We rent out laser welding stations by the week, and renters work them hard, often with operators new to robots. We need a free-standing six-axis robot arm, complete with its fibre laser welding head.

1. Volume: 300 a year.
2. Load: 20 kg at the tool face, welding head included, with its centre of mass up to 50 mm ahead of that face.
3. Reach: 1,811 mm from the vertical turning axis to the wrist centre. It turns at least 300° about its foot.
4. Rapid moves: at least 150°/s on the three main axes and 300°/s on the wrist axes.
5. Repeatability: 0.1 mm at the weld.
6. Laser: 1.5 kW through our 50 µm fibre with a QBH plug. The fibre must never bend tighter than 200 mm radius.
7. Weld spot: no more than 0.15 mm across, at least 10 mm ahead of the nozzle. The focus can be set 10 mm either way on site.
8. The glass that catches spatter is changed on site without disturbing the lenses.
9. Other tools: our adapters need a 50 mm locating bore, eight M4 threads on a 62 mm circle and a 4 mm dowel hole 30 mm from the centre. With the head off, a 25 mm hose must run inside the forearm and out through the tool face.
10. Site: concrete floor, a foot within 1.1 m square, and electrical sockets at least 350 mm above the floor, clear of puddles and pallet trucks. The whole station weighs no more than 550 kg.
11. Riggers must be able to sling the arm level from a crane.
12. Supplies: our cabinets give 200 V three-phase and 90, 24, 12 and 5 V DC. Water at 4 bar and argon are on hand.
13. With power cut, the arm stays where it is.
14. Driving the shoulder into the end of its travel at full torque must damage nothing. A harder crash may cost only a piece that we can change on site.
15. Dust, spatter and splashes: IP54.

## Design

**What 20 kg at full stretch asks of each joint**

I start with estimated masses: lower arm 60 kg, elbow with its drives 29 kg, forearm and wrist 24 kg. With everything level and in line, the shoulder (J2) holds (60 × 0.35 + 29 × 0.94 + 24 × 1.46 + 20 × 1.81) × 9.81 = 1,170 N m. The elbow (J3) holds (29 × 0.15 + 24 × 0.67 + 20 × 1.02) × 9.81 = 400 N m.

At the wrist the load hangs 100 + 50 mm from J5, which is 20 × 9.81 × 0.15 = 29 N m. J4 also carries the forearm's own imbalance, since its motors sit on one side. I put that at 24 kg × 45 mm, or 11 N m. It lies square to the load's offset, so together they make √(29² + 11²) = 31 N m.

**Keeping the middle of the arm free**

The hose must run inside the forearm and out through the tool face. If the forearm's axis crossed the elbow's, the J3 motor and its shaft would lie in its path. So J4 runs 250 mm above J3. The reach is then 150 + 790 + √(250² + 835²) = 1,811.6 mm.

A wrist driven by shafts on its centre line would block the bore again. Here the J5 and J6 shafts run 101 mm to the side, in a side arm that holds the wrist from one side only. The bore is 50 mm through the J4 spindle and 48 mm at the tool face.

A parallel link could keep the J3 motor down at the shoulder, but it folds flat well before the 305° of J3 travel that I want. The motor therefore rides on the elbow. A balancer isn't needed, because J2's rated torque covers the static load.

**Motors and reducers**

| Axis | Ratio | Needs | Rated | Speed |
|---|---|---|---|---|
| J1 | 30 × 92/24 = 115 | no weight to hold | 980 N m | 195°/s |
| J2 | 151 | 1,170 N m | 1,320 N m | 175°/s |
| J3 | 141 | 400 N m | 500 N m | 180°/s |
| J4 | 45 × 34/20 = 76.5 | 31 N m | 45 N m | 360°/s |
| J5 | 76.5 | 29 N m | 45 N m | 360°/s |
| J6 | 30 × 34/20 × 42/39 = 55 | load on its axis | 30 N m | 550°/s |

J1 to J3 use bought cycloidal reducers with their own main bearings. For J2 the motor gives 11 × 151 × 0.8 = 1,329 N m, so the reducer's rating sets the limit. The wrist axes use bought hypoid pairs, because they turn the drive through a right angle. J4 gets 0.85 × 76.5 × 0.7 = 45.5 N m, rated as 45. Every motor has a spring-applied brake and an absolute encoder.

**Cables through a joint that turns 340°**

Cables led round the outside would wrap and snag. They go up the J1 axis instead, in a tube of 52 mm bore. A motor on that axis would block it, so it stands 116 mm to the side and drives a hollow reducer through a 24:92 gear pair. That pair has 0.08 mm of backlash, or 0.08 / 92 / 30 × 1,811 = 0.05 mm at full reach.

The loom is clamped on the base and on the turret. About 0.7 m hangs between the clamps and shares the twist, 170 / 0.7 = 243° per metre. From the turret it loops under the shoulder, runs up the lower arm beneath a sheet cover and loops over the elbow to a junction box.

**Why the fibre stays outside**

With J5 at 90°, a fibre inside the wrist has only 100 mm from the J5 axis to the tool face in which to finish its bend. Kept on the axes, it would bend to 100 mm, half of what it needs. It hangs instead from a 510 mm rod on the elbow and goes to the head in a wide loop, laid out in arcs of 220 mm.

**Iron below, aluminium beyond the elbow**

Each kilogram at the wrist costs J2 9.81 × 1.66 = 16 N m. If 10 kg of the forearm and wrist are castings, making them in iron would add about 16 kg and 230 N m, and J2 would pass its rating. So elbow, forearm and wrist are A356. Turret and lower arm are ductile iron and the base is cast iron, where stiffness counts for more than weight.

Aluminium needs care under screws. Twelve M6 screws on a 150 mm circle carry J3's torque by friction: 12 × 13 kN × 0.075 m × 0.15 = 1,755 N m, against a peak of 1,250. A bare head would press 13,000 / 44 = 295 MPa into the casting. A hardened 12 mm washer brings that down to 165 MPa.

**A pedestal that doesn't nod**

With the base on the floor plate, the connector panel's lower edge would be at 48 mm. The pedestal raises it to 408 mm. Its column is 200 mm square tube with 8 mm walls. The outstretched arm's 1,370 N m tilts it by 1.37 × 10⁶ × 328 / (210,000 × 37.8 × 10⁶) = 0.00006 rad, or 0.1 mm at the wrist. A 120 mm tube with the same wall would give five times that.

**The end of the shoulder's travel**

A rubber buffer on the lower arm lands on the turret at both ends, 201 mm from J2. It lands a little aslant, which leaves a lever of about 194 mm, so full torque presses 3,300 / 0.194 = 17 kN on it. It sits on a 25 mm pin of soft steel with a 13.5 mm bore, which sees 17,000 × 15 / 1,403 = 182 MPa in bending. Its screw is to be tightened to only 5 kN, which adds 5,000 / 348 = 14 MPa. At this thickness the pin's S235 yields at 225. With the loaded arm stretched out behind, its weight adds 1,150 / 0.194 = 5.9 kN, and the pin reaches 259 MPa, past yield. In a harder crash the pin should bend before its boss. It comes out with one screw.

**The head**

A 100 mm collimator and a 250 mm focus lens make the 50 µm fibre a 0.125 mm spot, 12 mm ahead of the nozzle. The fibre's socket screws 2 mm in or out, which moves the focus by 2 × 2.5² = 12.5 mm. Cover glasses sit in drawers held by two screws each. The head's blocks are milled from 6061 and joined by screws, and centred by dowels or by the rings that hold the lenses.

**Making 300 a year**

The large hollow pieces are sand cast and then milled. They need draft, cores with openings to hold them, and bosses that stand proud for machining. Brackets and sheet covers are laser cut and, where they need it, bent, with no tooling. The two motor hoods are vacuum formed in ABS. Shafts and rings are turned, and spur gears are hobbed.

**Assembly and service**

The J1 reducer goes on the turret, the turret on the base, and the base on the pedestal. The eye that lifted the turret comes out here and a set screw closes its thread, so that nobody hangs the whole arm from it. Then come the J2 reducer, lower arm, J1 motor and J2 motor, followed by the J3 reducer and the elbow with its finished J4 gearbox. The forearm's root screws go in through holes from its wrist end, before the wrist closes them. The wrist is built on a bench and fitted on two dowels. Each axis has zero marks for resetting after a motor change.

**Check against the brief**

- Volume: the processes suit 300 a year.
- Load: met on estimated masses. J2 is the tightest, at 1,170 of 1,320 N m.
- Turn 340°: met by the bare arm; to be tested with the fibre and hoses, which pass outside the base.
- Reach 1,811 mm, rapid speeds from 175°/s and 360°/s: met. Above 156, 119 and 127°/s, J1 to J3 hold rated torque only for the length of a move.
- Repeatability: to be tested. J5's spur stage alone has 0.12 / 17 / 45 × 445 = 0.07 mm of play at the weld, so welds should be approached from one side. With J1's 0.05 mm it comes to 0.12 mm, over the limit if both axes reverse within a seam; for such seams the wrist's spur gears must be cut with less backlash.
- Fibre bend: met as laid, in arcs of 220 mm from the rod to the head. Missed in some moves: J4 or J6 turned 180° alone may bring it to about 180 mm, by estimate. Each weld program must be proved slowly, beam off, against a 200 mm template, which is held to the fibre only while the arm stands with its power cut.
- Laser: the head takes the QBH plug; 1.5 kW through its water-cooled blocks is to be tested.
- Spot 0.125 mm, stand-off 12 mm at the middle setting, focus ±12.5 mm, glass change: met.
- Tool face: 50 H7 bore, eight M4 on a 62 mm circle and a 4 H7 dowel hole 30 mm from the centre: met. Hose: there is room, with 28 mm free once the wrist motors' 22 mm sleeve is laid to one side; how both stand J4's twist is to be tested.
- Foot 1,000 mm square, sockets above 408 mm: met. Twelve M16 anchors hold it to the concrete; their pull at full torque is still to be worked out. Mass 491 kg: met by estimate.
- Slinging: missed as it stands. The turret has four M10 threads for shipping brackets, which are still to be made. An eye in the single thread on its top is only about as high as the arm's centre of mass, so it serves to lift the turret alone and doesn't stay on the arm.
- Supplies: met for the motors at 200 V and their brakes at 90 V. Not shown for the encoders, the camera and the water circuit: their voltages, and the circuit's flow and strength at 4 bar, must be checked before release.
- Holding with power cut: to be tested.
- Shoulder stop: met by the pin for the drive's torque alone; missed with the loaded arm stretched out behind, where the pin may take a slight bend. The boss and a crash at speed are to be tested. The other axes have no hard stops and rely on the controller.
- IP54: to be tested.

**What has to change next**

The model below has none of these yet, and all four hold up its release:

1. Fibre: with the head on, the controller must keep all six axes out of every position that bends it below 200 mm. Trials over the arm's whole travel have to find these limits, which will cost some torch angles.
2. Slinging: two brackets go out with every arm, their spread and strength still to be worked out and proved by a test lift.
3. Shoulder stop: a 27 mm pin would see 22,900 × 15 / 1,812 = 190 MPa at worst, or 202 with its screw. The boss must be sized anew, so that the pin still bends first, and the turret's front stop cut back where the boss passes it.
4. Repeatability: the wrist's spur gears need less backlash. With 0.04 mm in the mesh instead of 0.12, J5's play at the weld would fall to 0.02 mm, or 0.07 mm together with J1's.

design.py (build123d, millimetres) builds the pieces and their assembly, and ends with product, the parts list, where each made piece names the folder of its shop programs. Part 1 of 6:

FILE: design.py
"""Six-axis hollow-wrist arm, 20 kg and 1,811 mm, on a pedestal, with a fibre laser welding head."""
import math
from functools import cache
from typing import NamedTuple

from build123d import *


# ---------------------------------------------------------------- axes and pose
# Each link is drawn about its own axis: x forward, y to the left, z up.
J2_X, J2_Z, ARM_LENGTH, J4_Z, J5_X, FLANGE_X = 150, 525, 790, 250, 835, 100
POSE = {"J1": 31, "J2": -1, "J3": 16, "J4": 96, "J5": -30, "J6": -88}
# J3 is counted from the lower arm, and ends while the elbow's loom is still 17 mm off it. With J2 it gives the forearm all its 458 degrees, -273 to +185 from level.
TRAVEL = {"J1": (-170, 170), "J2": (-100, 160), "J3": (-225, 80), "J4": (-200, 200), "J5": (-180, 180), "J6": (-450, 450)}

# ---------------------------------------------------------------- shop sizes
DRAFT, STOCK, LEAD_IN = 0.022, 3, 0.5
PILOT_PLAY = 0.015  # off the radius of a spigot, g6 in H7
BEND_K = 0.38  # sheet is bent to a radius of one thickness
PITCH = {3: 0.5, 4: 0.7, 5: 0.8, 6: 1, 8: 1.25, 10: 1.5, 12: 1.75, 16: 2}
CLEAR = {3: 3.4, 4: 4.5, 5: 5.5, 6: 6.6, 8: 9, 10: 11, 12: 13.5, 16: 18}
CLINCH = {4: (5.4, 7.9), 5: (6.4, 8.7)}  # self-clinching nuts: shank, body
HARD_WASHER = (6, 12, 1.6)  # captive under the M6 screws of the J3 reducer's case and the forearm's root, whose heads would sink into the aluminium
FINE = 1.5  # pitch of ports, sockets and nozzle threads
RELIEF_WIDE, RELIEF_DEEP = 3, 1.1
SHAFT_PRESS, BORE_PRESS = 0.01, 0.02  # interference of the bearing seats, m5 and N7
CUP_PRESS = 0.04  # interference of a drawn cup needle bearing in aluminium, R7
DOWEL_TIGHT, DOWEL_DEEP = 3.98, 7  # the hole that grips a 4 mm dowel
DOWEL_SLOT = (5, 4)  # long, and wide to H7: it clocks a piece on its dowel, and leaves the distance to the other dowel or the pilot free
EDGE_BREAK = 0.3  # off the rims of milled faces and thick plates that a hand can reach
CLAMP = 0.3  # a cap stands off its face, so that it bears on the bearing's ring
SHIM = 0.5  # each hypoid and bevel gear has a shim of its own, picked from 0.2 to 0.8 for tooth contact and backlash
GLANDS = {1.5: (2, 1.15), 2: (2.5, 1.6)}  # O-ring cord: the groove's width and depth, for a squeeze of 23 and 20 %
# Socket cap screws are class 12.9. Screws and ring nuts on what turns or carries a link go in with threadlocker, water plugs with sealant.

# ---------------------------------------------------------------- pedestal
FLOOR_SIDE, FLOOR_T, ANCHOR_ROWS = 1000, 20, (-400, -130, 130, 400)
FOOT_SIDE, TOP_SIDE, PEDESTAL_T, FOOT_BOLT = 480, 360, 16, 180
PEDESTAL_SHEET = 20  # foot and top are faced to size after welding
COLUMN_SIDE, COLUMN_WALL, COLUMN_R, COLUMN_HIGH = 200, 8, 16, 328
GUSSET_T, GUSSET_OFF, GUSSET_FOOT, GUSSET_TOP, GUSSET_SNIPE = 10, 78, 138, 74, 12
BASE_Z = FLOOR_T + 2 * PEDESTAL_T + COLUMN_HIGH

# ---------------------------------------------------------------- base and J1
BASE_HALF, BASE_BOLT, BASE_FOOT = 171.5, 148, 20  # 343 square, four M16 on a 296 square
BASE_TOP, BASE_SEAT, BASE_ROOF, BASE_BACK = 230, 226, 202, -175
PANEL_Z, PANEL_T = 108, 6
TABLE_Z, TABLE_TOP, DECK_Z = 305, 348, 385
J1_OD, J1_PILOT, J1_CARRIER, J1_CASE_CIRCLE, J1_CARRIER_CIRCLE = 244, 200, 180, 220, 140
J1_MODULE, J1_PINION, J1_WHEEL, J1_REDUCTION = 2, 24, 92, 30
J1_BACKLASH = 0.02  # of the module, off each wheel: 0.08 mm in the mesh, 0.05 mm at full reach
J1_MOTOR_Y = J1_MODULE * (J1_PINION + J1_WHEEL) / 2
CENTRE_GEAR_Z, CENTRE_GEAR_WIDE, J1_PINION_FACE = 324, 18, (32, 56)
TUBE_D, TUBE_BORE, TUBE_HIGH, TUBE_FLANGE, TUBE_FLANGE_T = 60, 52, 160, 90, 8
STOP_R = 138  # base and turret are tapped here for the optional J1 stop, which this arm hasn't
RISER_D, RISER_Y, CLAMP_T, CLAMP_HALF, CLAMP_TIE_HALF, BASE_CLAMP_X = 44, 24, 2, 24, 18, (-112, -78)  # the sleeved J1 loom and its two clamps

# ---------------------------------------------------------------- turret, J2 and lower arm
CASE_Y, CARRIER_Y, ARM_IN, ARM_PARTING, ARM_OUT, POCKET_Y = -85, -105, -100, -140, -190, -148
J2_OD, J2_PILOT, J2_CARRIER, J2_DEEP, J2_CASE_CIRCLE, J2_RATIO = 224, 186, 156, 56, 204, 151
BARREL_R, UPRIGHT_Y, J2_MOTOR_Y, EYE_Y, EYE_Z = 114, 48, 18, -58, 642
ARM_WALL, CORE_HOLE_D, CORE_HOLES_Z, BUFFER_Z, BUFFER_Y = 8, 40, (264, 437, 612), 201, -62
# At both ends of J2 the rubber lands 1.5 degrees past the travel, and gives 7.5 mm. In a crash the soft pin bends at about 38 kN and is renewed; the boss is elastic to 43 kN.
BUFFER_D, BUFFER_HIGH, BUFFER_BOSS, BUFFER_LUG_X, SPARE_BUFFER_AT = 54, 30, 48, 188, (46, 189)
BUFFER_PIN_D, BUFFER_SPIGOT, BUFFER_SEAT, BUFFER_WALL, BUFFER_POST = 25, 40, 14, 16, (72, 36)  # a post ties the boss to the arm's far wall
STOP_BLOCK_Z, STOP_BLOCK_HIGH = 410, 48
ARM_PAD_X, ARM_PAD_HALF = 126, 20
DUCT_T, DUCT_HALF, DUCT_HIGH, DUCT_Z, DUCT_TABS = 2, 26, 38, (156, 650), (86, 718)
TIES_Z, TIE_HALF = (117, 141, 252, 557, 666, 690), 15
HOOD_T, HOOD_DRAFT, HOOD_Y, HOOD_KNEE, HOOD_TOP, HOOD_DIMPLE = 3, 3, 51, 213, 250, 18

# ---------------------------------------------------------------- elbow casing, J3 and J4
J3_OD, J3_PILOT, J3_CARRIER, J3_DEEP, J3_CASE_CIRCLE, J3_CARRIER_CIRCLE, J3_RATIO = 165, 132, 110, 46, 150, 84, 141
WEB_Y, J3_MOTOR_Y, ELBOW_HOOD_TOP, SADDLE_Z, ROD_AT, ROD_D, ROD_LENGTH = -76, 5, 174, 118, (8, -16), 20, 510
GEARBOX_BACK, GEARBOX_KNEE, GEARBOX_FRONT, GEARBOX_HALF, GEARBOX_BORE = 97, 194, 237, 94, 160
J4_CAP_D, J4_CAP_T, J4_CAP_CIRCLE, BACK_PLATE_T = 152, 13, 136, 5
J4_SHAFT_X, J4_SHAFT_Y, J4_FACE_Z = 190, 44, 85
BOX_T, BOX_X, BOX_Y, BOX_Z = 2, (94, 226), 185, -60

# ---------------------------------------------------------------- forearm and wrist
ROOT_X, JOINT_X, FOREARM_HALF, FOREARM_LOW, FOREARM_TOP, BAY_HALF = 238, 648, 66, -45, 125, 55
MOTOR_BAY_HALF = 57  # milled, 1.5 clear of the wrist motors
PIPE_D, PIPE_WALL, PIPE_X, GROMMET_X, GROMMET_D = 55, 2.5, (243, 623), 400, 30
PIPE_PLAY, PIPE_NOSE, PIPE_NOSE_LONG, PIPE_GLUE, BULKHEAD_X = 0.8, 54, 20, 0.2, 606  # the raw tube has play in the root, and its turned nose a glue gap
ROOT_WALL, ROOT_CIRCLE, ROOT_PILOT, PASSAGE = 22, 70, 56, 50
SEAM_Y, DOME_X, LID_AT, LID_SIZE, LID_T = 95, (350, 597), (553, 42), (100, 64), 2
SPUR_MODULE, SPUR_PINION, SPUR_WHEEL, SPUR_WIDE = 1, 20, 34, 12  # the first stage of J4, J5 and J6
SPUR_CENTRES = SPUR_MODULE * (SPUR_PINION + SPUR_WHEEL) / 2
HYPOID = {"J4": 45, "J5": 45, "J6": 30}
BEVEL_MODULE, BEVEL_PINION, BEVEL_WHEEL, BEVEL_BACKLASH = 2, 39, 42, 0.02
PLATE_T, SHAFT_Y, SHAFT_Z = 12, 101, 28
PAIR_Z, SHAFT_REACH = 35, {"J4": 94, "J5": 112, "J6": 112}  # from the housing's face to the ball bearings, and to the needle bearing's far end
WRIST_BACK = JOINT_X + PLATE_T - J5_X
WRIST_FLANGE_T, WRIST_IN, WRIST_HALF, WRIST_FLOOR, WRIST_SEAM, WRIST_SLANT = 14, 57, 78, 79, 105, 10
HUB_Y, HUB_D, HUB_T, HUB_CIRCLE, NECK_CIRCLE = 47, 106, 9, 93, 47
TILT_FACE, TILT_HALF, J6_CAP_T, J6_CAP_CIRCLE = 78, 58, 18, 101
TOOL_CIRCLE, TOOL_PILOT = 62, 50  # tool face: 50 H7 pilot, eight M4 and a 4 H7 dowel hole

# ---------------------------------------------------------------- welding head
SPACER_LENGTH, SPACER_D, SPACER_COLLAR, SPACER_SLANT, TOOL_PLATE_T = 100, 54, 8, 15, 25
BODY_HALF, COLLIMATOR_HALF, FOCUS_HALF, WINDOW_HALF, HOLDER_HALF = 35, 28, 34, 28, 25
COLLIMATOR_TOP, FOCUS_END, WINDOW_END, HOLDER_END, TUBE_LENGTH, NOZZLE_LENGTH = 110, -111, -156, -180, 55, 67
# The collimator makes a 20 mm beam of the 50 um fibre's 1.5 kW; the focus lens brings it to a 0.125 mm spot, 12 mm ahead of the nozzle. Both are aspheres.
# The fibre's socket is screwed up to 2 mm in or out and locked by its ring, which sets the focus by 12 mm each way.
COLLIMATOR_F, FOCUS_F, SILICA, CONIC, FOCUS_SLEEVE_END, FIBRE_END, FOCUS_SETTING = 100, 250, 1.45, -0.58, -62, 142.7, 2
LENS_D, LENS_EDGE, LENS_RING_D, LENS_RING_HALF, BEAM_D, MIRROR_D, MIRROR_TOP = 30, 4, 34, 6, 26, 30, 20
DRAWER_Z, DRAWER_HALF, DRAWER_DEEP, GLASS_D, GLASS_CLEAR = (72, -134), 15.5, 45, 22, 18
WATER_Z, WATER_X = (95, -62), 12


class Motor(NamedTuple):
    """An AC servo motor with brake and absolute encoder; its flange lies on z = 0 and its shaft points up."""
    name: str
    side: float
    flange: float
    lengths: tuple  # stator, brake, encoder
    pilot: float
    circle: float
    screw: int
    shaft: float
    reach: float
    collar: float
    key: tuple
    end_screw: int
    grams: float
    socket: tuple  # the power socket's thread, pitch and length
    lead: float  # the diameter of the power and brake cable


KEY_3, KEY_4, KEY_5, KEY_6, KEY_8 = (3, 3, 10, 1.8), (4, 4, 16, 2.5), (5, 5, 20, 3), (6, 6, 32, 3.5), (8, 7, 25, 4)  # DIN 6885 A: wide, high, long, seat
BIG = Motor("AC servo motor 130 square, 200 V 3.5 kW, 11 N m at 3,000 rpm, 5,000 rpm at most, with shaft seal, 90 V brake and absolute encoder", 130, 12, (130, 45, 30), 110, 145, 8, 22, 55, 7, KEY_6, 8, 11000, (34.9, 1.41, 16), 15)
MID = Motor("AC servo motor 90 square, 200 V 1.4 kW, 4.5 N m at 3,000 rpm, 5,000 rpm at most, with shaft seal, 90 V brake and absolute encoder", 90, 10, (105, 34, 24), 80, 100, 6, 16, 35, 6, KEY_5, 5, 4900, (23, 1, 12), 12)
SMALL = Motor("AC servo motor 55 square, 200 V 0.4 kW, 0.85 N m at 4,500 rpm, 6,000 rpm at most, with shaft seal, 90 V brake and absolute encoder", 55, 7, (78, 26, 20), 40, 63, 4, 9, 25, 5, KEY_3, 3, 1400, (12, 1, 8), 7)

# Bearings and lip seals: bore, outside, width
J1_BEARING, J4_BEARING, J4_TAIL_BEARING, WRIST_BEARING = (80, 100, 10), (80, 120, 16), (60, 78, 10), (60, 90, 13)
WHEEL_BEARING, PINION_BEARING, CROSS_BEARING = (15, 32, 9), (20, 26, 16), (20, 37, 9)
SEAL_60, SEAL_90, SEAL_70, SEAL_55 = (60, 80, 8), (90, 110, 8), (70, 85, 7), (55, 63, 5)


# ---------------------------------------------------------------- drawing aids
def lift(view, u, v, h):
    """The point (u, v) of a view, h along the third axis."""
    return Vector({"xy": (u, v, h), "xz": (u, h, v), "yz": (h, u, v)}[view])


def contour(corners, inset=0.0):
    """Start, middle and end of each rounded corner (u, v, radius) of an outline, moved inward by inset."""
    p = [Vector(u, v) for u, v, _ in corners]
    hand = math.copysign(1, sum(a.cross(b).Z for a, b in zip(p, p[1:] + p[:1])))
    arcs = []
    for k, (_, _, r) in enumerate(corners):
        a, b = (p[k] - p[k - 1]).normalized(), (p[(k + 1) % len(p)] - p[k]).normalized()
        turn = math.atan2(a.cross(b).Z, a.dot(b))
        tip = p[k] + Vector(-a.Y - b.Y, a.X + b.X) * (hand * inset / (1 + a.dot(b)))
        r = max(r - math.copysign(1, turn * hand) * inset, 1) if r else 0
        leg = r * math.tan(abs(turn) / 2)
        arcs.append((tip - a * leg, tip + (b - a).normalized() * (r / math.cos(turn / 2) - r), tip + b * leg))
    return arcs


def outline(view, corners, h=0.0, inset=0.0):
    arcs = [[lift(view, q.X, q.Y, h) for q in arc] for arc in contour(corners, inset)]
    edges = []
    for arc, following in zip(arcs, arcs[1:] + arcs[:1]):
        if (arc[0] - arc[2]).length > 1e-6:
            edges.append(Edge.make_three_point_arc(*arc))
        if (arc[2] - following[0]).length > 1e-6:
            edges.append(Edge.make_line(arc[2], following[0]))
    return Face(Wire(edges))


def block(view, corners, levels, edge=(0, 0)):
    """A loft through levels (h, inset) or (h, inset, other corners), its two ends rounded by edge."""
    with BuildPart() as body:
        loft([outline(view, (level + (corners,))[2], *level[:2]) for level in levels], ruled=True)
        for end, radius in zip((0, -1), edge):
            if radius:
                fillet(body.faces().sort_by(Axis((0, 0, 0), lift(view, 0, 0, 1)))[end].edges(), radius)
    return body.part


def drafted(low, parting, high):
    """Levels that lean in from the parting."""
    return [(h, abs(h - parting) * DRAFT) for h in sorted({low, min(max(parting, low), high), high})]


def oblong(u0, u1, v0, v1, r=0):
    return [(u0, v0, r), (u1, v0, r), (u1, v1, r), (u0, v1, r)]


def octagon(half, flat, r=0, u=0, v=0):
    return [(u + a, v + b, r) for a, b in ((half, -flat), (half, flat), (flat, half), (-flat, half), (-half, flat), (-half, -flat), (-flat, -half), (flat, -half))]


def both_sides(half):
    """An outline from its half with v > 0."""
    return half + [(u, -v, r) for u, v, r in half[::-1] if v]


def box(x0, x1, y0, y1, z0, z1):
    return Solid.make_box(x1 - x0, y1 - y0, z1 - z0, Plane((x0, y0, z0)))


def boss(top, out, d, high, slope=0.05):
    """A round boss, d across at its top, that widens toward its foot."""
    plane = Plane(top, z_dir=-Vector(out))
    return Solid.make_cone(d / 2, d / 2 + high * slope, high, plane) if slope else Solid.make_cylinder(d / 2, high, plane)


def circle(d, angles, u=0, v=0):
    """Places on a pitch circle."""
    return [(u + d / 2 * math.cos(math.radians(a)), v + d / 2 * math.sin(math.radians(a))) for a in angles]


def spaced(count, first=0):
    return [first + 360 * k / count for k in range(count)]


def grid(us, vs):
    return [(u, v) for u in us for v in vs]


def broken(profile):
    """A half section (r, z) or (r, z, chamfer) with its chamfers drawn."""
    points = []
    for k, p in enumerate(profile):
        for q in (profile[k - 1], profile[(k + 1) % len(profile)]) if len(p) > 2 else ():
            f = p[2] / math.dist(p[:2], q[:2])
            points.append((p[0] + (q[0] - p[0]) * f, p[1] + (q[1] - p[1]) * f))
        points += [p] * (len(p) == 2)
    return points


def half_section(profile):
    with BuildSketch(Plane.XZ) as sketch:
        with BuildLine():
            Polyline(*broken(profile), close=True)
        make_face()
    return sketch.sketch


def spun(profile):
    with BuildPart() as body:
        revolve(half_section(profile), Axis.Z)
    return body.part


def blend(body, radius, *points):
    """Fillets the inside corners nearest to these points."""
    fillet([body.edges().sort_by_distance(point)[0] for point in points], radius)


# ---------------------------------------------------------------- machined features, shared with the programs
VIEWS = {"x": "yz", "y": "xz", "z": "xy"}


def side(name, h, points=((0, 0),)):
    """The plane that looks toward name ("+x" ... "-z") at h, and points of that view on it."""
    view = VIEWS[name[1]]
    plane = Plane(lift(view, 0, 0, h), lift(view, 1, 0, 0), lift(view, 0, 0, int(name[0] + "1")))
    hand = round(plane.y_dir.dot(lift(view, 0, 1, 0)))
    return plane, [(p[0], p[1] * hand, *p[2:]) for p in points]


def on(name, h, u=0, v=0):
    """A place on that plane, z out of it."""
    plane, (point,) = side(name, h, [(u, v)])
    return plane.location * Pos(*point)


class Holes(NamedTuple):
    """Like holes in a face. kind: through, blind, flat (bottom), ream, tap, tap through, tap only (in a bore). head: counterbore (d, depth). above: metal over the face."""
    plane: Plane
    points: list
    d: float
    depth: float
    kind: str = "through"
    head: tuple = ()
    above: float = 0
    fine: float = 0

    @property
    def pitch(self):
        return self.fine or PITCH[self.d]

    @property
    def drill(self):
        """Diameter and full depth of the drilled hole."""
        if self.kind.startswith("tap"):
            return round(self.d - self.pitch, 2), self.depth + (3 * self.pitch if self.kind == "tap" else 0.5)
        return (round(self.d - 0.2, 1), self.depth + 1) if self.kind == "ream" else (self.d, self.depth + 0.5 * (self.kind == "through"))

    def places(self, high=0):
        return [self.plane.location * Pos(u, v, high - (self.head[1] if self.head else 0)) for u, v in self.points]

    def solids(self):
        d, deep = self.drill
        if self.kind == "tap only":
            return [at * stepped([(self.d, self.depth)], 0, 0) for at in self.places()]
        steps = [self.head] * bool(self.head) + [(self.d, self.depth)] * (self.kind in ("tap", "ream")) + [(self.d if self.kind == "tap through" else d, deep)]
        tool = stepped(steps, self.above, 0 if self.kind == "flat" else 0.3 * d)
        return [self.plane.location * Pos(u, v) * tool for u, v in self.points]


class Seat(NamedTuple):
    """A stepped bore (d, depth, FIT if something is seated in it), led in at its mouth and at each seat. cored: the hole that is there before."""
    plane: Plane
    points: list
    steps: list
    cored: float = 0
    above: float = 0
    lead: float = LEAD_IN

    def solids(self):
        tool = stepped(self.steps, self.above, 0, 0 if self.above else self.lead)
        return [self.plane.location * Pos(u, v) * tool for u, v in self.points]


class Pocket(NamedTuple):
    """An outline milled down to the plane from high above it."""
    plane: Plane
    corners: list
    high: float

    def solids(self):
        return [self.plane.location * Solid.extrude(outline("xy", self.corners), (0, 0, self.high))]


class Facing(Pocket):
    """An open face, skimmed down to the plane."""


class DowelSlot(Pocket):
    """A short slot whose flanks fit a dowel."""


class Undercut(Pocket):
    """The back of a wall, faced through its bore by a disc cutter that has the corners' radius."""


class Groove(NamedTuple):
    """An O-ring's groove in a face, along an outline."""
    plane: Plane
    corners: list
    cord: float = 1.5

    @property
    def place(self):
        return self.plane.location * Pos(0, 0, -GLANDS[self.cord][1] / 2)

    def solids(self):
        wide, deep = GLANDS[self.cord]
        outer, inner = (outline("xy", self.corners, inset=way * wide / 2).outer_wire() for way in (-1, 1))
        return [self.plane.location * Solid.extrude(Face(outer, [inner]), (0, 0, -deep))]


class Slot(NamedTuple):
    """Straight slots in a face, each from one point to the next; at its usual size, the zero mark of an axis."""
    plane: Plane
    points: list
    wide: float = 2
    deep: float = 1

    def solids(self):
        r, ends = self.wide / 2, zip(self.points[::2], self.points[1::2])
        return [self.plane.location * edge_place(a, b) * Solid.extrude(outline("xy", oblong(-r, math.dist(a, b) + r, -r, r, r), 1), (0, 0, -1 - self.deep)) for a, b in ends]


def dowel_holes(plane, points, tight=False):
    return Holes(plane, points, DOWEL_TIGHT if tight else 4, DOWEL_DEEP, "ream")


def dowel_slot(plane, points, deep=DOWEL_DEEP):
    """It lies along the plane's x."""
    return DowelSlot(plane.offset(-deep), cut_out(*points, DOWEL_SLOT, DOWEL_SLOT[1] / 2), deep)


def hole_and_slot(plane, points):
    """What goes over a pair of dowels: a reamed hole, and a slot that points at it."""
    return [dowel_holes(plane, points[:1]), dowel_slot(plane, points[1:])]


def round_groove(at, bore, cord=1.5):
    r = (bore + cord) / 2
    return Groove(Plane(at), oblong(-r, r, -r, r, r), cord)


def lubricant_port(name, h, point, wall):
    """An M8 port with the spot face of its sealing ring, and the drilling through the wall behind it."""
    return [Holes(*side(name, h, [point]), 8, 13, "tap", (16, 2), 1), Holes(*side(name, h, [point]), 6, wall)]


def thread_relief(thread, z):
    return spun([(thread / 2 - RELIEF_DEEP, z), (thread / 2 + 0.01, z), (thread / 2 + 0.01, z + RELIEF_WIDE), (thread / 2 - RELIEF_DEEP, z + RELIEF_WIDE)])


FIT = "H7"


def ledges(steps):
    """The width of the ledge before each inner seat that has room for a lead-in, by the seat's diameter."""
    return {b[0]: (a[0] - b[0]) / 2 for a, b in zip(steps, steps[1:]) if FIT in b and a[0] - b[0] > 4 * LEAD_IN}


def stepped(steps, above, point, lead=0):
    profile, z, leads = [(0, above)], above, {**dict.fromkeys(ledges(steps), LEAD_IN), steps[0][0]: lead}
    for d, depth, *_ in steps:
        profile += [(d / 2 + leads.get(d, 0), z), (d / 2, z - leads.get(d, 0)), (d / 2, -depth)]
        z = -depth
    return Solid.revolve(Face(Wire.make_polygon([(r, 0, h) for r, h in dict.fromkeys(profile + [(0, z - point)])])), 360, Axis.Z)


def machine(features):
    """Faces, pockets and bores one by one, then all holes."""
    holes = [f for f in features if isinstance(f, Holes)]
    for cuts in [[f] for f in features if not isinstance(f, Holes)] + [holes] * bool(holes):
        add([solid for f in cuts for solid in f.solids()], mode=Mode.SUBTRACT)


def keyseat(key, d, z):
    """A key's seat in a shaft along z, on its +x side."""
    wide, _, long, deep = key
    return Pocket(*side("+x", d / 2 - deep, oblong(-wide / 2, wide / 2, z - long / 2, z + long / 2, wide / 2 - 0.01)), deep)


def keyway_top(key, d):
    return d / 2 + key[1] - key[3] + 0.2


def keyway(key, d, z0, z1):
    return box(0, keyway_top(key, d), -key[0] / 2, key[0] / 2, z0, z1)


BACKLASH = 0.06  # of the module, off each wheel


def gap_section(module, teeth, backlash):
    """The gap between two 20 degree involute teeth, on +x."""
    pitch = module * teeth / 2
    base, root, tip = pitch * math.cos(math.radians(20)), pitch - 1.25 * module, pitch + 1.05 * module
    roll = lambda r: math.tan(math.acos(min(base / r, 1))) - math.acos(min(base / r, 1))
    half = lambda r: (math.pi / 2 + backlash) / teeth - roll(pitch) + roll(r)
    at = lambda r, way: Vector(r * math.cos(half(r)), way * r * math.sin(half(r)))
    start = max(base, root)
    edges = [Edge.make_line(at(root, 1), at(root, -1))]
    for way in (1, -1):
        edges += [Edge.make_three_point_arc(at(start, way), at(pitch, way), at(tip, way)), Edge.make_line(at(tip, way), (tip + module, 0))]
        if start > root:
            edges.append(Edge.make_line(at(root, way), at(start, way)))
    return Face(Wire.combine(edges)[0])


def tooth_gaps(module, teeth, z0, z1, backlash=BACKLASH):
    """What the hob takes from a blank, leaving a tooth on +x."""
    gap = Solid.extrude(Pos(0, 0, z0) * gap_section(module, teeth, backlash), (0, 0, z1 - z0))
    return [Rot(0, 0, a) * gap for a in spaced(teeth, 180 / teeth)]


def bevel_gaps(teeth, mate):
    """The same for a straight bevel gear with its apex at the origin: the gap on the back cone, tapering to the apex."""
    cone, heel = math.atan2(teeth, mate), BEVEL_MODULE * math.hypot(teeth, mate) / 2
    section = lambda f: Pos(0, 0, f * heel / math.cos(cone)) * Rot(0, math.degrees(cone), 0) * gap_section(f * BEVEL_MODULE, teeth / math.cos(cone), BEVEL_BACKLASH)
    gap = Solid.make_loft([section(f).outer_wire() for f in (0.7, 1.1)], ruled=True)
    return [Rot(0, 0, a) * gap for a in spaced(teeth, 180 / teeth)]


class Panel(NamedTuple):
    """A flat of a sheet piece. holes: (u, v, d); windows: outlines; flanges: (a, b, angle, Panel), bent up on the left of the edge a to b."""
    corners: list
    holes: list = []
    windows: list = []
    flanges: list = []


def flat_of(panel):
    with BuildSketch() as sketch:
        add(outline("xy", panel.corners))
        for u, v, d in panel.holes:
            with Locations((u, v)):
                Circle(d / 2, mode=Mode.SUBTRACT)
        for window in panel.windows:
            add(outline("xy", window), mode=Mode.SUBTRACT)
    return sketch.sketch


def edge_place(a, b):
    return Pos(*a) * Rot(0, 0, math.degrees(math.atan2(b[1] - a[1], b[0] - a[0])))


def flange_place(flange, t):
    """Where a flange lies, seen from the panel that carries it."""
    a, b, angle, _ = flange
    centre = 2 * t if angle > 0 else -t
    return edge_place(a, b) * Pos(0, 0, centre) * Rot(angle, 0, 0) * Pos(0, 0, -centre)


def fold(panel, t, at=Location()):
    """Adds a panel t thick, its bends and its flanges to the piece in hand."""
    extrude(at * flat_of(panel), t, dir=Plane(at).z_dir)
    for a, b, angle, flange in panel.flanges:
        edge, centre = at * edge_place(a, b), 2 * t if angle > 0 else -t
        hinge = Plane(edge * Pos(0, 0, centre))
        revolve(edge * outline("xz", oblong(0, math.dist(a, b), 0, t)), Axis(hinge.origin, hinge.x_dir * math.copysign(1, angle)), abs(angle))
        fold(flange, t, at * flange_place((a, b, angle, flange), t))


def drilled(points, size):
    return [(u, v, CLEAR[size]) for u, v in points]


def angle_bracket(u0, u1, foot, holes, leg):
    """A foot with M5 holes, and a leg whose outer face stands on v = 0."""
    bend = -2 * CLAMP_T
    return Panel([(u0, -foot, 8), (u1, -foot, 8), (u1, bend, 0), (u0, bend, 0)], drilled(holes, 5), [], [((u0, bend), (u1, bend), 90, leg)])


def tab(long, high, holes=(), windows=()):
    return Panel([(0, 0, 0), (long, 0, 0), (long, high, 2), (0, high, 2)], list(holes), list(windows))


def cut_out(at, size, r=2):
    return oblong(at[0] - size[0] / 2, at[0] + size[0] / 2, at[1] - size[1] / 2, at[1] + size[1] / 2, r)


def motor_holes(motor, u=0, v=0):
    return circle(motor.circle, spaced(4, 45), u, v)


def groups(offsets, first=90):
    """Angles of a reducer's carrier screws, between its three cranks."""
    return [a + b for a in spaced(3, first) for b in offsets]


# ================================================================ pedestal
ANCHORS = [p for p in grid(ANCHOR_ROWS, ANCHOR_ROWS) if max(map(abs, p)) == ANCHOR_ROWS[-1]]
FOOT_BOLTS, BASE_BOLTS = grid((-FOOT_BOLT, FOOT_BOLT), (-FOOT_BOLT, FOOT_BOLT)), grid((-BASE_BOLT, BASE_BOLT), (-BASE_BOLT, BASE_BOLT))
square = lambda half, r=0, u=0, v=0: oblong(u - half, u + half, v - half, v + half, r)
FLOOR_PLATE = Panel(square(FLOOR_SIDE / 2, 110), [(u, v, 20) for u, v in ANCHORS])
FLOOR_PLATE_CUTS = [Holes(*side("+z", FLOOR_T, FOOT_BOLTS), 16, FLOOR_T, "tap through")]
PEDESTAL_FOOT = Panel(square(FOOT_SIDE / 2, 5), drilled(FOOT_BOLTS, 16))
PEDESTAL_TOP = Panel(square(TOP_SIDE / 2, 5), drilled(BASE_BOLTS, 16) + [(0, 0, 60)])  # the column's vent
BASE_DOWEL_POINTS, BASE_DOWEL = grid((-160, 160), (-116, 116)), (8, 24)  # two of the four take a dowel
PEDESTAL_DRAINS = Holes(*side("+z", PEDESTAL_SHEET, grid((-70, 70), (-70, 70))), CLEAR[6], PEDESTAL_SHEET)  # the wash before painting runs out of the column's corners here
PEDESTAL_FOOT_CUTS = [Facing(*side("+z", PEDESTAL_T, square(FOOT_SIDE / 2)), PEDESTAL_SHEET - PEDESTAL_T)]  # it stands on this face
PEDESTAL_TOP_CUTS = [Facing(*side("+z", PEDESTAL_T, square(TOP_SIDE / 2)), PEDESTAL_SHEET - PEDESTAL_T),
                     Holes(*side("+z", PEDESTAL_T, BASE_DOWEL_POINTS[::3]), BASE_DOWEL[0] - BORE_PRESS, BASE_DOWEL[1] / 2, "ream")]
GUSSET = Panel([(GUSSET_SNIPE, 0, 0), (GUSSET_FOOT, 0, 0), (GUSSET_TOP, COLUMN_HIGH, 0), (GUSSET_SNIPE, COLUMN_HIGH, 0), (0, COLUMN_HIGH - GUSSET_SNIPE, 0), (0, GUSSET_SNIPE, 0)])


def make_floor_plate():
    with BuildPart() as plate:
        fold(FLOOR_PLATE, FLOOR_T)
        machine(FLOOR_PLATE_CUTS)
    return plate.part


def make_pedestal_foot():
    with BuildPart() as plate:
        fold(PEDESTAL_FOOT, PEDESTAL_SHEET)
        machine(PEDESTAL_FOOT_CUTS + [PEDESTAL_DRAINS])
    return plate.part


def make_pedestal_top():
    with BuildPart() as plate:
        fold(PEDESTAL_TOP, PEDESTAL_SHEET)
        machine(PEDESTAL_TOP_CUTS + [PEDESTAL_DRAINS])
    return plate.part


def make_pedestal_column():
    with BuildPart() as column:
        with BuildSketch():
            RectangleRounded(COLUMN_SIDE, COLUMN_SIDE, COLUMN_R)
            RectangleRounded(COLUMN_SIDE - 2 * COLUMN_WALL, COLUMN_SIDE - 2 * COLUMN_WALL, COLUMN_R - COLUMN_WALL, mode=Mode.SUBTRACT)
        extrude(amount=COLUMN_HIGH)
    return column.part


def make_gusset():
    with BuildPart() as gusset:
        fold(GUSSET, GUSSET_T)
    return gusset.part


# ================================================================ base
J1_CARRIER_POINTS = circle(J1_CARRIER_CIRCLE, groups((-22, 0, 22), 0))
PANEL_POINTS = grid((-80, 80), (-72, 72))
TUBE_POINTS = circle(76, spaced(4, 45))
BASE_FEET = Holes(*side("+z", BASE_FOOT, BASE_BOLTS), 32, 0, "flat", above=8)
BASE_SPOTS = Holes(*side("-z", BASE_ROOF - 2, J1_CARRIER_POINTS), 22, 2, "flat", above=2)
TUBE_TAPS = Holes(*side("+z", BASE_SEAT - TUBE_FLANGE_T, TUBE_POINTS), 4, 10, "tap")
PANEL_TAPS = Holes(*side("-x", BASE_BACK, [(u, PANEL_Z + v) for u, v in PANEL_POINTS]), 5, 11.5, "tap")
BASE_STOP_TAP = Holes(*side("+z", BASE_TOP, [(-STOP_R, 0)]), 12, 20, "tap")
J1_CARRIER_GROOVE, TUBE_GROOVE = round_groove(on("+z", BASE_SEAT), 106, 2), round_groove(on("+z", BASE_SEAT - TUBE_FLANGE_T), 62, 2)
BASE_DOWELS = Holes(*side("-z", 0, BASE_DOWEL_POINTS), BASE_DOWEL[0], BASE_FOOT + 3, "ream")
WINDOW_X, EARTH_RIB = BASE_BACK + 24, (61, 136)  # the window's cutter leaves the rib's face bare for the earth lug
BASE_EARTH_TAP = Holes(*side("-x", WINDOW_X, [EARTH_RIB]), 5, 9, "tap")
# The loom's lower clamp hangs from the roof, right behind the sockets
SOCKET_AT, BASE_CLAMP_WIDE = (0, 42), BASE_CLAMP_X[1] - BASE_CLAMP_X[0]
RISER_Z = PANEL_Z + SOCKET_AT[1]
BASE_CLAMP_AT = Plane((BASE_CLAMP_X[1], RISER_Y - RISER_D / 2, BASE_ROOF - 2), (-1, 0, 0), (0, 0, -1)).location
BASE_CLAMP_TAPS = Holes(Plane(BASE_CLAMP_AT), grid((8, BASE_CLAMP_WIDE - 8), (-14,)), 5, 10, "tap", above=1)
BASE_CLAMP_TIES = grid((10, BASE_CLAMP_WIDE - 10), (BASE_CLAMP_AT.position.Z - 2 * CLAMP_T - RISER_Z,))
BASE_CLAMP = angle_bracket(0, BASE_CLAMP_WIDE, 23, BASE_CLAMP_TAPS.points, tab(BASE_CLAMP_WIDE, BASE_CLAMP_TIES[0][1] + CLAMP_HALF, [],
                           [cut_out((u, v + way * CLAMP_TIE_HALF), (9, 3), 0.5) for u, v in BASE_CLAMP_TIES for way in (-1, 1)]))
BASE_CUTS = [
    Facing(*side("-z", 0, square(190)), STOCK + 1),
    BASE_SPOTS, BASE_DOWELS, BASE_CLAMP_TAPS, Holes(*side("-z", 0, BASE_BOLTS), CLEAR[16], BASE_FOOT + 1),
    Facing(*side("+z", BASE_TOP, oblong(-160, 150, -110, 110)), STOCK + 3),
    Seat(*side("+z", BASE_TOP), [(J1_CARRIER, BASE_TOP - BASE_SEAT, FIT), (TUBE_FLANGE, BASE_TOP - BASE_SEAT + TUBE_FLANGE_T, FIT), (56, 32)], cored=46),
    Holes(*side("+z", BASE_SEAT, J1_CARRIER_POINTS), CLEAR[12], BASE_SEAT - BASE_ROOF),
    BASE_FEET, TUBE_TAPS, BASE_STOP_TAP, J1_CARRIER_GROOVE, TUBE_GROOVE, Slot(*side("+z", BASE_TOP, [(J1_OD / 2, 0), (147, 0)])),
    Facing(*side("-x", BASE_BACK, oblong(-105, 105, -5, 205)), 8),
    Pocket(*side("-x", WINDOW_X, oblong(-70, 70, PANEL_Z - 62, PANEL_Z + 62, 12)), WINDOW_X - BASE_BACK),
    PANEL_TAPS, BASE_EARTH_TAP,
]


@cache
def base_body():
    """A cone on a square foot, flat where it meets the foot's sides, with the connector box behind."""
    top = BASE_TOP - 5
    with BuildPart() as body:
        revolve(half_section([(0, -STOCK), (260, -STOCK), (260, BASE_FOOT + 2), (182, BASE_FOOT + 2), (147, top), (0, top)]), Axis.Z)
        fillet(body.edges().filter_by(GeomType.CIRCLE).filter_by(lambda e: e.radius < 200), 8)
        add(block("xy", square(BASE_HALF, 22), [(-STOCK, 0), (BASE_TOP, 12)]), mode=Mode.INTERSECT)
        add(block("xy", oblong(BASE_BACK - 5.8, -80, -100, 100, 8), drafted(-STOCK, -STOCK, 196), (0, 3)))
        add(boss((0, 0, BASE_TOP + STOCK), (0, 0, 1), 200, 12))
        add(boss((-STOP_R, 0, BASE_TOP + STOCK), (0, 0, 1), 32, 45))
        add(block("xy", oblong(112, 142, -30, 30, 4), drafted(top - 15, top - 15, BASE_TOP + STOCK)))  # the pad of J1's zero mark
        blend(body, 4, (100, 0, top), *[(x, way * y, z) for way in (1, -1) for x, y, z in ((-135, 98, 110), (-143, 53, 196))])
    return body.part


@cache
def base_core():
    """The room inside the base"""
    with BuildPart() as core:
        revolve(half_section([(0, -STOCK), (172, -STOCK), (138, BASE_ROOF - 2), (0, BASE_ROOF - 2)]), Axis.Z)
        fillet(core.edges().filter_by(GeomType.CIRCLE).sort_by(Axis.Z)[-1], 14)
        add(block("xy", oblong(BASE_BACK + 18, BASE_HALF - 13, 13 - BASE_HALF, BASE_HALF - 13, 20), [(-STOCK, 0), (BASE_TOP, 12)]), mode=Mode.INTERSECT)
        add(block("xy", oblong(BASE_BACK + 17, -80, -80, 80, 12), drafted(-STOCK, -STOCK, 182), (0, 6)))
        add(block("xy", square(162, 40), drafted(-40, -STOCK, -STOCK)))
        add(boss((0, 0, BASE_TOP + 30), (0, 0, 1), 46, 70, DRAFT))
        add(block("xy", oblong(BASE_BACK, WINDOW_X + 17, EARTH_RIB[0] - 9, 95, 4), [(EARTH_RIB[1] - 9, 0), (BASE_ROOF - 16, -1)], (3, 0)), mode=Mode.SUBTRACT)
    return core.part


def make_base():
    with BuildPart() as base:
        add(base_body())
        add(base_core(), mode=Mode.SUBTRACT)
        machine(BASE_CUTS)
    return base.part


def make_base_loom_clamp():
    with BuildPart() as clamp:
        fold(BASE_CLAMP, CLAMP_T)
    return clamp.part


# Power, brakes and earth come by a size 24 B modular connector (cut-out 112 x 35, screws 130 x 32), encoders and tool by a round one
SOCKET_SIZE, SOCKET_FLANGE, BATTERY_AT, BATTERY_SIZE = (112, 35), (140, 43), (24, -22), (76, 76)
SIGNAL_AT, SIGNAL_D, SIGNAL_FLANGE, SOCKET_T, SOCKET_DEEP = (-50, -3), 31, (40, 40), 4, 18
SOCKET_POINTS, SIGNAL_POINTS = grid((-65, 65), (SOCKET_AT[1] - 16, SOCKET_AT[1] + 16)), circle(44, spaced(4, 45), *SIGNAL_AT)
BATTERY_POINTS = grid((BATTERY_AT[0] - 44, BATTERY_AT[0] + 44), (BATTERY_AT[1] - 26, BATTERY_AT[1] + 26))
BOX_SCREW_POINTS, LID_SCREW_POINTS = BATTERY_POINTS[::3], BATTERY_POINTS[1:3]  # the lid comes off, and the box stays
GAS_POINT, EARTH_POINT = (-58, -46), (-29, -46)
CONNECTOR_PANEL = Panel(oblong(-88, 88, -80, 80, 6), drilled(PANEL_POINTS, 5) + [(*SIGNAL_AT, SIGNAL_D + 1)], [cut_out(SOCKET_AT, SOCKET_SIZE), cut_out(BATTERY_AT, BATTERY_SIZE)])
PANEL_UNIT_TAPS = Holes(*side("+z", PANEL_T, SOCKET_POINTS + SIGNAL_POINTS + BATTERY_POINTS), 4, PANEL_T, "tap through")
UNION_TAPS = Holes(*side("+z", PANEL_T, [GAS_POINT]), 10, PANEL_T, "tap through", fine=1)
EARTH_TAP = Holes(*side("+z", PANEL_T, [EARTH_POINT]), 5, PANEL_T, "tap through")
CONNECTOR_PANEL_CUTS = [PANEL_UNIT_TAPS, UNION_TAPS, EARTH_TAP]


def make_connector_panel():
    with BuildPart() as panel:
        fold(CONNECTOR_PANEL, PANEL_T)
        machine(CONNECTOR_PANEL_CUTS)
    return panel.part


# Half sections (r, z, chamfer) run from the bore at the low end, out, up the outside and back in.
CABLE_TUBE = [(TUBE_BORE / 2, 0, 1.5), (TUBE_FLANGE / 2 - 0.02, 0, 0.5), (TUBE_FLANGE / 2 - 0.02, TUBE_FLANGE_T - 0.2, 0.5), (TUBE_D / 2, TUBE_FLANGE_T - 0.2), (TUBE_D / 2, TUBE_HIGH, 1.5), (TUBE_BORE / 2, TUBE_HIGH, 1.5)]
CABLE_TUBE_CUTS = [Holes(*side("-z", 0, TUBE_POINTS), CLEAR[4], TUBE_FLANGE_T)]
tip_r = lambda module, teeth: module * (teeth + 2) / 2
# The J1 gears are hobbed last, in tempered steel, so that no quench warps their flanks (540 MPa at peak torque)
CENTRE_SEAT = J1_BEARING[0] + 2 * SHAFT_PRESS
CENTRE_GEAR = [(34, 0, 0.5), (tip_r(J1_MODULE, J1_WHEEL), 0), (tip_r(J1_MODULE, J1_WHEEL), CENTRE_GEAR_WIDE), (43, CENTRE_GEAR_WIDE, 1), (43, 24),
               (CENTRE_SEAT / 2, 24), (CENTRE_SEAT / 2, 34, 0.5), (34, 34, 0.5)]
CENTRE_GEAR_HOLES = Holes(*side("+z", CENTRE_GEAR_WIDE, circle(116, spaced(6))), CLEAR[6], CENTRE_GEAR_WIDE, head=(11, 7))
J1_PINION_BLANK = [(BIG.shaft / 2, 0, 0.5), (19, 0, 1), (19, J1_PINION_FACE[0], 1), (tip_r(J1_MODULE, J1_PINION), J1_PINION_FACE[0]), (tip_r(J1_MODULE, J1_PINION), J1_PINION_FACE[1], 1),
                   (16, J1_PINION_FACE[1]), (16, 49), (BIG.shaft / 2, 49)]


def make_cable_tube():
    with BuildPart() as tube:
        revolve(half_section(CABLE_TUBE), Axis.Z)
        machine(CABLE_TUBE_CUTS)
    return tube.part

def make_centre_gear():
    with BuildPart() as gear:
        revolve(half_section(CENTRE_GEAR), Axis.Z)
        machine([CENTRE_GEAR_HOLES])
        add(tooth_gaps(J1_MODULE, J1_WHEEL, 0, CENTRE_GEAR_WIDE, J1_BACKLASH), mode=Mode.SUBTRACT)
    return gear.part


def make_j1_pinion():
    with BuildPart() as pinion:
        revolve(half_section(J1_PINION_BLANK), Axis.Z)
        add(tooth_gaps(J1_MODULE, J1_PINION, *J1_PINION_FACE, J1_BACKLASH), mode=Mode.SUBTRACT)
        add(keyway(BIG.key, BIG.shaft, 0, J1_PINION_FACE[1]), mode=Mode.SUBTRACT)
    return pinion.part


# ================================================================ turret
TURRET_HOOD = [(260, 580, 28), (260, 484, 45), (188, 356, 34), (-38, 356, 34), (-82, 402, 34), (-82, 608, 30), (-46, 646, 26), (44, 646, 22), (76, 624, 14), (214, 624, 26)]
TURRET_HOOD_END = [(166, 552, 14), (166, 470, 30), (146, 392, 20), (-22, 392, 20), (-44, 415, 20), (-44, 552, 20), (-28, 569, 14), (40, 569, 20), (66, 565, 20), (152, 565, 14)]
HOOD_SLOPE = math.tan(math.radians(HOOD_DRAFT))
BRACKET_T, BRACKET_HALF, BRACKET_BACK, BRACKET_UP = 2, 9, 15, 15  # the hoods' angle brackets


def bracket_places(corners, y, spots):
    """Where the brackets stand inside a hood's rim: on edge k, a share of the way along it, rise above the face; their +y points out of the hood."""
    rim = [Vector(u, 0, v) for u, v, _ in corners]
    middle = sum(rim, Vector()) / len(rim)
    places = []
    for k, share, rise in spots:
        a, b = rim[k], rim[(k + 1) % len(rim)]
        out = (b - a).normalized().cross(Vector(0, 1, 0))
        out *= math.copysign(1, out.dot(a - middle))
        places.append(Plane(a + (b - a) * share - out * (HOOD_T + BRACKET_BACK + rise * HOOD_SLOPE) + Vector(0, y + rise, 0), out.cross(Vector(0, 1, 0)), (0, 1, 0)).location)
    return places


BRACKET_BEND = BRACKET_BACK - 2 * BRACKET_T - 0.06
BRACKET_FACE = Pos(0, BRACKET_BEND, 2 * BRACKET_T) * Rot(90 + HOOD_DRAFT, 0, 0) * Pos(0, BRACKET_UP, -2 * BRACKET_T) * Rot(180, 0, 0)
HOOD_BRACKET = Panel([(-BRACKET_HALF, -7, 3), (BRACKET_HALF, -7, 3), (BRACKET_HALF, BRACKET_BEND, 0), (-BRACKET_HALF, BRACKET_BEND, 0)], drilled([(0, 0)], 5), [],
                     [((-BRACKET_HALF, BRACKET_BEND), (BRACKET_HALF, BRACKET_BEND), 90 + HOOD_DRAFT, Panel([(0, 0, 0), (2 * BRACKET_HALF, 0, 0), (2 * BRACKET_HALF, BRACKET_UP + 8, 3), (0, BRACKET_UP + 8, 3)],
                             [(BRACKET_HALF, BRACKET_UP, CLINCH[5][0])]))])
TURRET_BRACKETS = bracket_places(TURRET_HOOD, UPRIGHT_Y, [(0, 0.58, 0), (1, 0.36, 11), (8, 0.53, 0)])
GUARD_TAB, = bracket_places(TURRET_HOOD, UPRIGHT_Y, [(6, 0.25, 0)])  # the hood's top screw goes into a tab of the guard
bracket_taps = lambda places: [Holes(Plane(p), [(0, 0)], 5, 10, "tap") for p in places]
hood_holes = lambda places: [Holes(Plane(p * BRACKET_FACE * Pos(0, 0, HOOD_T)), [(0, 0)], 6, HOOD_T, above=1) for p in places]

J1_CASE_POINTS = circle(J1_CASE_CIRCLE, [a for a in spaced(12) if a != 90])  # none under the pinion
GUARD_POINTS, HARNESS_POINTS, HARNESS_Z = [(73, 495), (73, 555)], [(-122, -20), (-105, -20)], TABLE_TOP + 2
STOP_BLOCK, STOP_BLOCK_POINTS = oblong(-62, -18, BUFFER_Y + 1, BUFFER_Y + 1 + BUFFER_HIGH, 3), grid((-26,), (BUFFER_Y + 9, BUFFER_Y + 23))
STOP_BLOCK_HOLES = Holes(*side("+z", STOP_BLOCK_HIGH, STOP_BLOCK_POINTS), CLEAR[6], STOP_BLOCK_HIGH, head=(11, 13))
TURRET_CLAMP_AT = Pos(-RISER_D / 2, 0, DECK_Z + 1) * Rot(0, 0, -90)  # the loom's upper clamp stands at the cable well
TURRET_CLAMP_TAPS = Holes(Plane(TURRET_CLAMP_AT), grid((-14, 14), (-19,)), 5, 10, "tap")
J1_MOTOR_TAPS = Holes(*side("+z", DECK_Z, motor_holes(BIG, 0, J1_MOTOR_Y)), 8, 16, "tap")
J2_MOTOR_TAPS = Holes(*side("+y", J2_MOTOR_Y, motor_holes(BIG, J2_X, J2_Z)), 8, 16, "tap")
J2_CASE_TAPS = Holes(*side("-y", CASE_Y, circle(J2_CASE_CIRCLE, spaced(16, 11.25), J2_X, J2_Z)), 8, 17, "tap")
J1_CASE_TAPS = Holes(*side("-z", TABLE_Z, J1_CASE_POINTS), 10, 20, "tap")
TURRET_STOP_TAP = Holes(*side("-z", TABLE_Z, [(STOP_R, 0)]), 12, 20, "tap")
GUARD_TAPS = Holes(*side("+y", UPRIGHT_Y, GUARD_POINTS), 4, 10, "tap")
HARNESS_TAPS = Holes(*side("+z", HARNESS_Z, HARNESS_POINTS), 6, 12, "tap")
EYE_TAP = Holes(*side("+z", EYE_Z, [(J2_X, EYE_Y)]), 10, 17.5, "tap only")
EYE_SEAT = Holes(*side("+z", EYE_Z + 3, [(J2_X, EYE_Y)]), EYE_TAP.drill[0], 23, "flat", (27, 3), 2)
# The arm is to be slung on four legs from two shipping brackets, still to be made, one on each side of the table, with J2 at -45 and J3 at +60, where its weight lies between them
TRANSPORT_TAPS = [Holes(*side(name, y, grid((-58, 58), (TABLE_Z + 17,))), 10, 15, "tap", above=1) for name, y in (("+y", 153), ("-y", -125))]
TURRET_PORT = Holes(*side("+z", DECK_Z + 1, [(-62, 18)]), 8, 13, "tap", (18, 1), 5)
TOOLING_HOLES = Holes(*side("-z", TABLE_Z, [(-134, -48), (-128, 66), (140, 78), (68, -112)]), 6.6, 48)  # clamping holes
BARREL_HOLES = [Holes(*side(name, y, circle(J2_CASE_CIRCLE, (22.5, 67.5, 112.5, 247.5, 270, 337.5), J2_X, J2_Z)), 8, 69) for name, y in (("+y", UPRIGHT_Y + 2), ("-y", CASE_Y - STOCK))]  # clamping holes
J1_BEARING_FLOAT = 1  # the reducer alone locates the centre gear; the outer ring of its upper bearing slides in the turret with room above it
TURRET_CUTS = [
    Facing(*side("-z", TABLE_Z, oblong(-160, 200, -130, 195)), 6),
    Seat(*side("-z", TABLE_Z), [(J1_PILOT, 7, FIT), (194, 39), (J1_BEARING[1], 53 + J1_BEARING_FLOAT, FIT), (92, 55), (SEAL_60[1], 64, FIT), (64, 86)], cored=52),
    J1_CASE_TAPS, TURRET_STOP_TAP, TOOLING_HOLES,
    Seat(*side("-y", CASE_Y - STOCK - 1, [(J2_X, J2_Z)]), [(2 * BARREL_R + 10, STOCK + 1)], cored=170, lead=0),
    Seat(*side("-y", CASE_Y, [(J2_X, J2_Z)]), [(J2_PILOT, J2_DEEP + 4, FIT)], cored=170),
    Seat(*side("-y", J2_MOTOR_Y - 28, [(J2_X, J2_Z)]), [(BIG.pilot, 29, FIT)], cored=90, lead=0),  # the motor's pilot, in line with the reducer's
    J2_CASE_TAPS,
    Pocket(*side("+y", UPRIGHT_Y, oblong(20, 82, DECK_Z + 12, 660, 11)), STOCK),
    *[Pocket(Plane(p), oblong(-12, 12, -10, 28, 5.5), 10) for p in TURRET_BRACKETS],
    Pocket(*side("+y", UPRIGHT_Y, oblong(-90, 90, DECK_Z, DECK_Z + 24, 11)), 135),  # the J1 motor's deck
    Seat(*side("+y", J2_MOTOR_Y + STOCK + 1, [(J2_X, J2_Z)]), [(BIG.side + 4, STOCK + 1)], cored=80, lead=0),
    Pocket(*side("+y", J2_MOTOR_Y, square(68, 11, J2_X, J2_Z)), STOCK + 1),
    Seat(*side("+y", J2_MOTOR_Y, [(J2_X, J2_Z)]), [(BIG.pilot, LEAD_IN)], cored=90),
    J2_MOTOR_TAPS, GUARD_TAPS, *bracket_taps(TURRET_BRACKETS),
    *TRANSPORT_TAPS,
    Seat(*side("+z", DECK_Z, [(0, J1_MOTOR_Y)]), [(BIG.pilot, 6, FIT), (58, 24)]),
    Pocket(*side("+z", HARNESS_Z, oblong(-140, -74.5, -42, 0, 11)), 4),
    Pocket(*side("+z", STOP_BLOCK_Z, oblong(-76, -13, BUFFER_Y - 4, 12, 11)), 42),
    Pocket(Plane(TURRET_CLAMP_AT), oblong(-CLAMP_HALF - 3, CLAMP_HALF + 3, -35, 9, 11), STOP_BLOCK_Z - DECK_Z - 1),
    J1_MOTOR_TAPS, HARNESS_TAPS, EYE_SEAT, EYE_TAP, TURRET_CLAMP_TAPS, Holes(*side("+z", STOP_BLOCK_Z, STOP_BLOCK_POINTS), 6, 12, "tap"),
    TURRET_PORT, Holes(TURRET_PORT.plane, TURRET_PORT.points, 6, 42),
]


@cache
def turret_body():
    """The table, the deck of the J1 motor, and the upright that leans forward to the J2 barrel."""
    r, top = BARREL_R, J2_Z + BARREL_R
    slab = lambda y, x0, x1: (y, 0, oblong(x0, x1, TABLE_Z - 6 + abs(y) * DRAFT, TABLE_TOP + 5 - abs(y) * DRAFT, 4))
    deck = lambda y, low: (y, abs(y) * DRAFT, oblong(-74, 72, low, DECK_Z + 6, 8))
    with BuildPart() as body:
        add(block("xz", None, [slab(-125, -112, 75), slab(-86, -148, 100), slab(0, -152, 168), slab(84, -142, 166), slab(132, -110, 106), slab(153, -80, 78)]))
        add(block("xz", [(50, TABLE_Z - 5, 5), (174, TABLE_Z - 5, 5), (180, 350, 30), (J2_X + r, J2_Z - 31, r - 1), (J2_X + r, top, r - 1), (J2_X - r, top, r - 1), (J2_X - r, 470, 100)],
                  drafted(CASE_Y + 8, 0, UPRIGHT_Y + 2), (2.5, 0)))
        add(block("xz", None, [(UPRIGHT_Y, 0, [(172, 340, 2), (247, 468, 2), (226, 480, 2), (144, 340, 2)]), (UPRIGHT_Y + 12, 0, [(171, 340.3, 2), (237, 452, 2), (217, 463, 2), (145, 340.3, 2)]),
                               (88, 0, [(162, 341, 2), (176, 356, 2), (160, 364, 2), (147, 341, 2)])]))  # the cheek under the hood's slanted seam
        add(boss((J2_X, CASE_Y - STOCK, J2_Z), (0, -1, 0), J2_OD - 4, 14, DRAFT))
        add(block("xz", None, [deck(-52, TABLE_TOP - 15), deck(0, TABLE_TOP - 15), deck(148, TABLE_TOP - 15), deck(158, TABLE_TOP + 3), deck(183, TABLE_TOP + 8)]))
        add(block("xz", [(-46, 330, 6), (110, 330, 6), (110, 470, 6), (6, 464, 22), (-42, 428, 25)], drafted(CASE_Y + 6, 0, 0), (3, 0)))
        add(block("xz", [(-18, 380, 5), (40, 380, 5), (20, 424, 5), (-12, 422, 5)], [(CASE_Y + 5, 0), (CASE_Y + 9, 2)]), mode=Mode.SUBTRACT)  # the sunk panel
        add(block("xz", oblong(-62, -20, 332, STOP_BLOCK_Z + 5, 3), drafted(BUFFER_Y, 0, 0), (2, 0)))  # the seat of the back stop
        add(block("xz", None, [(y, 0, oblong(-170, x, z, 390, 10)) for y, x, z in ((-60, -77, 356), (-104, -73, 312), (-130, -69, 311))]), mode=Mode.SUBTRACT)  # the loom's way under the lower arm
        # The J2 buffer lands here, and its boss passes the lower step; the lug runs on to the parting
        add([block("xz", oblong(120, x, TABLE_Z - 4, 364, 6), drafted(y, 0, 0), (3, 0)) for x, y in ((BUFFER_LUG_X, BUFFER_Y + 1), (BUFFER_LUG_X - 5, CASE_Y))])
        add(block("xz", oblong(J2_X - 20, J2_X + 20, top - 15, EYE_Z + 5, 5), drafted(EYE_Y - 17, 0, 12)))
        blend(body, 5, (30, CASE_Y + 6, TABLE_TOP + STOCK))
    return body.part


@cache
def turret_core():
    """The gear room of J1, the cable well above it, the upright's hollow, and the rooms of the J2 reducer and motor"""
    with BuildPart() as cores:
        revolve(half_section([(0, TABLE_Z - 40), (92, TABLE_Z - 40), (92, TABLE_Z + 36, 4), (26, TABLE_Z + 36, 4), (26, DECK_Z + 3), (33, DECK_Z + 3), (33, 500), (0, 500)]), Axis.Z)
        add(on("-y", CASE_Y, J2_X, J2_Z) * spun([(0, -170), (48, -170), (48, -76, 4), (89, -76, 8), (89, 40), (0, 40)]))
        add(block("xz", square(72, 13, J2_X, J2_Z), drafted(J2_MOTOR_Y + STOCK, 90, 90), (2, 0)))
        add(block("xy", oblong(-42, 42, 64, 146, 16), drafted(TABLE_Z + 11, TABLE_Z + 11, DECK_Z - 20), (4, 4)))
        add(block("xz", [(80, 362, 10), (166, 362, 10), (190, 408, 8), (80, 418, 10)], drafted(-64, 0, 90), (6, 0)))
        add(block("xz", [(0, 394, 8), (100, 394, 8), (100, 444, 8), (66, 478, 8), (0, 478, 8)], drafted(-8, 0, 84), (6, 0)))
    return cores.part


def make_turret():
    with BuildPart() as turret:
        add(turret_body())
        add(turret_core(), mode=Mode.SUBTRACT)
        machine(TURRET_CUTS + BARREL_HOLES)
    return turret.part


TURRET_HOOD_CUTS = [Pocket(*side("-z", DECK_Z + 18, oblong(-100, 76, 30, 190, 11)), 52),  # clears the J1 motor
                    Pocket(*side("+x", 138, [(20, 520, 10.5), (42, 520, 10.5), (102, 335, 10.5), (20, 335, 10.5)]), 124),
                    Holes(*side("+y", HOOD_TOP, [(63, 492)]), HOOD_DIMPLE, 0.5, "flat", above=1)]


@cache
def turret_hood_form(wall=0, past=0):
    """The hood's outside, or with wall its inside, which runs past the rim."""
    with BuildPart() as form:
        add(block("xz", TURRET_HOOD, [(HOOD_Y - past, wall - past * HOOD_SLOPE), (HOOD_KNEE - wall / 2, wall + (HOOD_KNEE - wall / 2 - HOOD_Y) * HOOD_SLOPE), (HOOD_TOP - wall, wall / 4, TURRET_HOOD_END)]))
        fillet(form.edges().filter_by(Plane.XZ).filter_by_position(Axis.Y, HOOD_KNEE - 5, HOOD_TOP + 1), 12 - wall)
    return form.part


def make_turret_hood():
    with BuildPart() as hood:
        add(turret_hood_form())
        add(turret_hood_form(HOOD_T, 1), mode=Mode.SUBTRACT)
        machine(TURRET_HOOD_CUTS + hood_holes([*TURRET_BRACKETS, GUARD_TAB]))
    return hood.part


def make_hood_bracket():
    with BuildPart() as bracket:
        fold(HOOD_BRACKET, BRACKET_T)
    return bracket.part


GUARD_T, HARNESS_T, HARNESS_X, HARNESS_Y, SHELF_TIE = 2, 2, (-132, -76), -32, (20, 18)
GUARD_BEND = [(GUARD_TAB.position.X + way * BRACKET_HALF, GUARD_TAB.position.Z + BRACKET_BEND) for way in (-1, 1)]
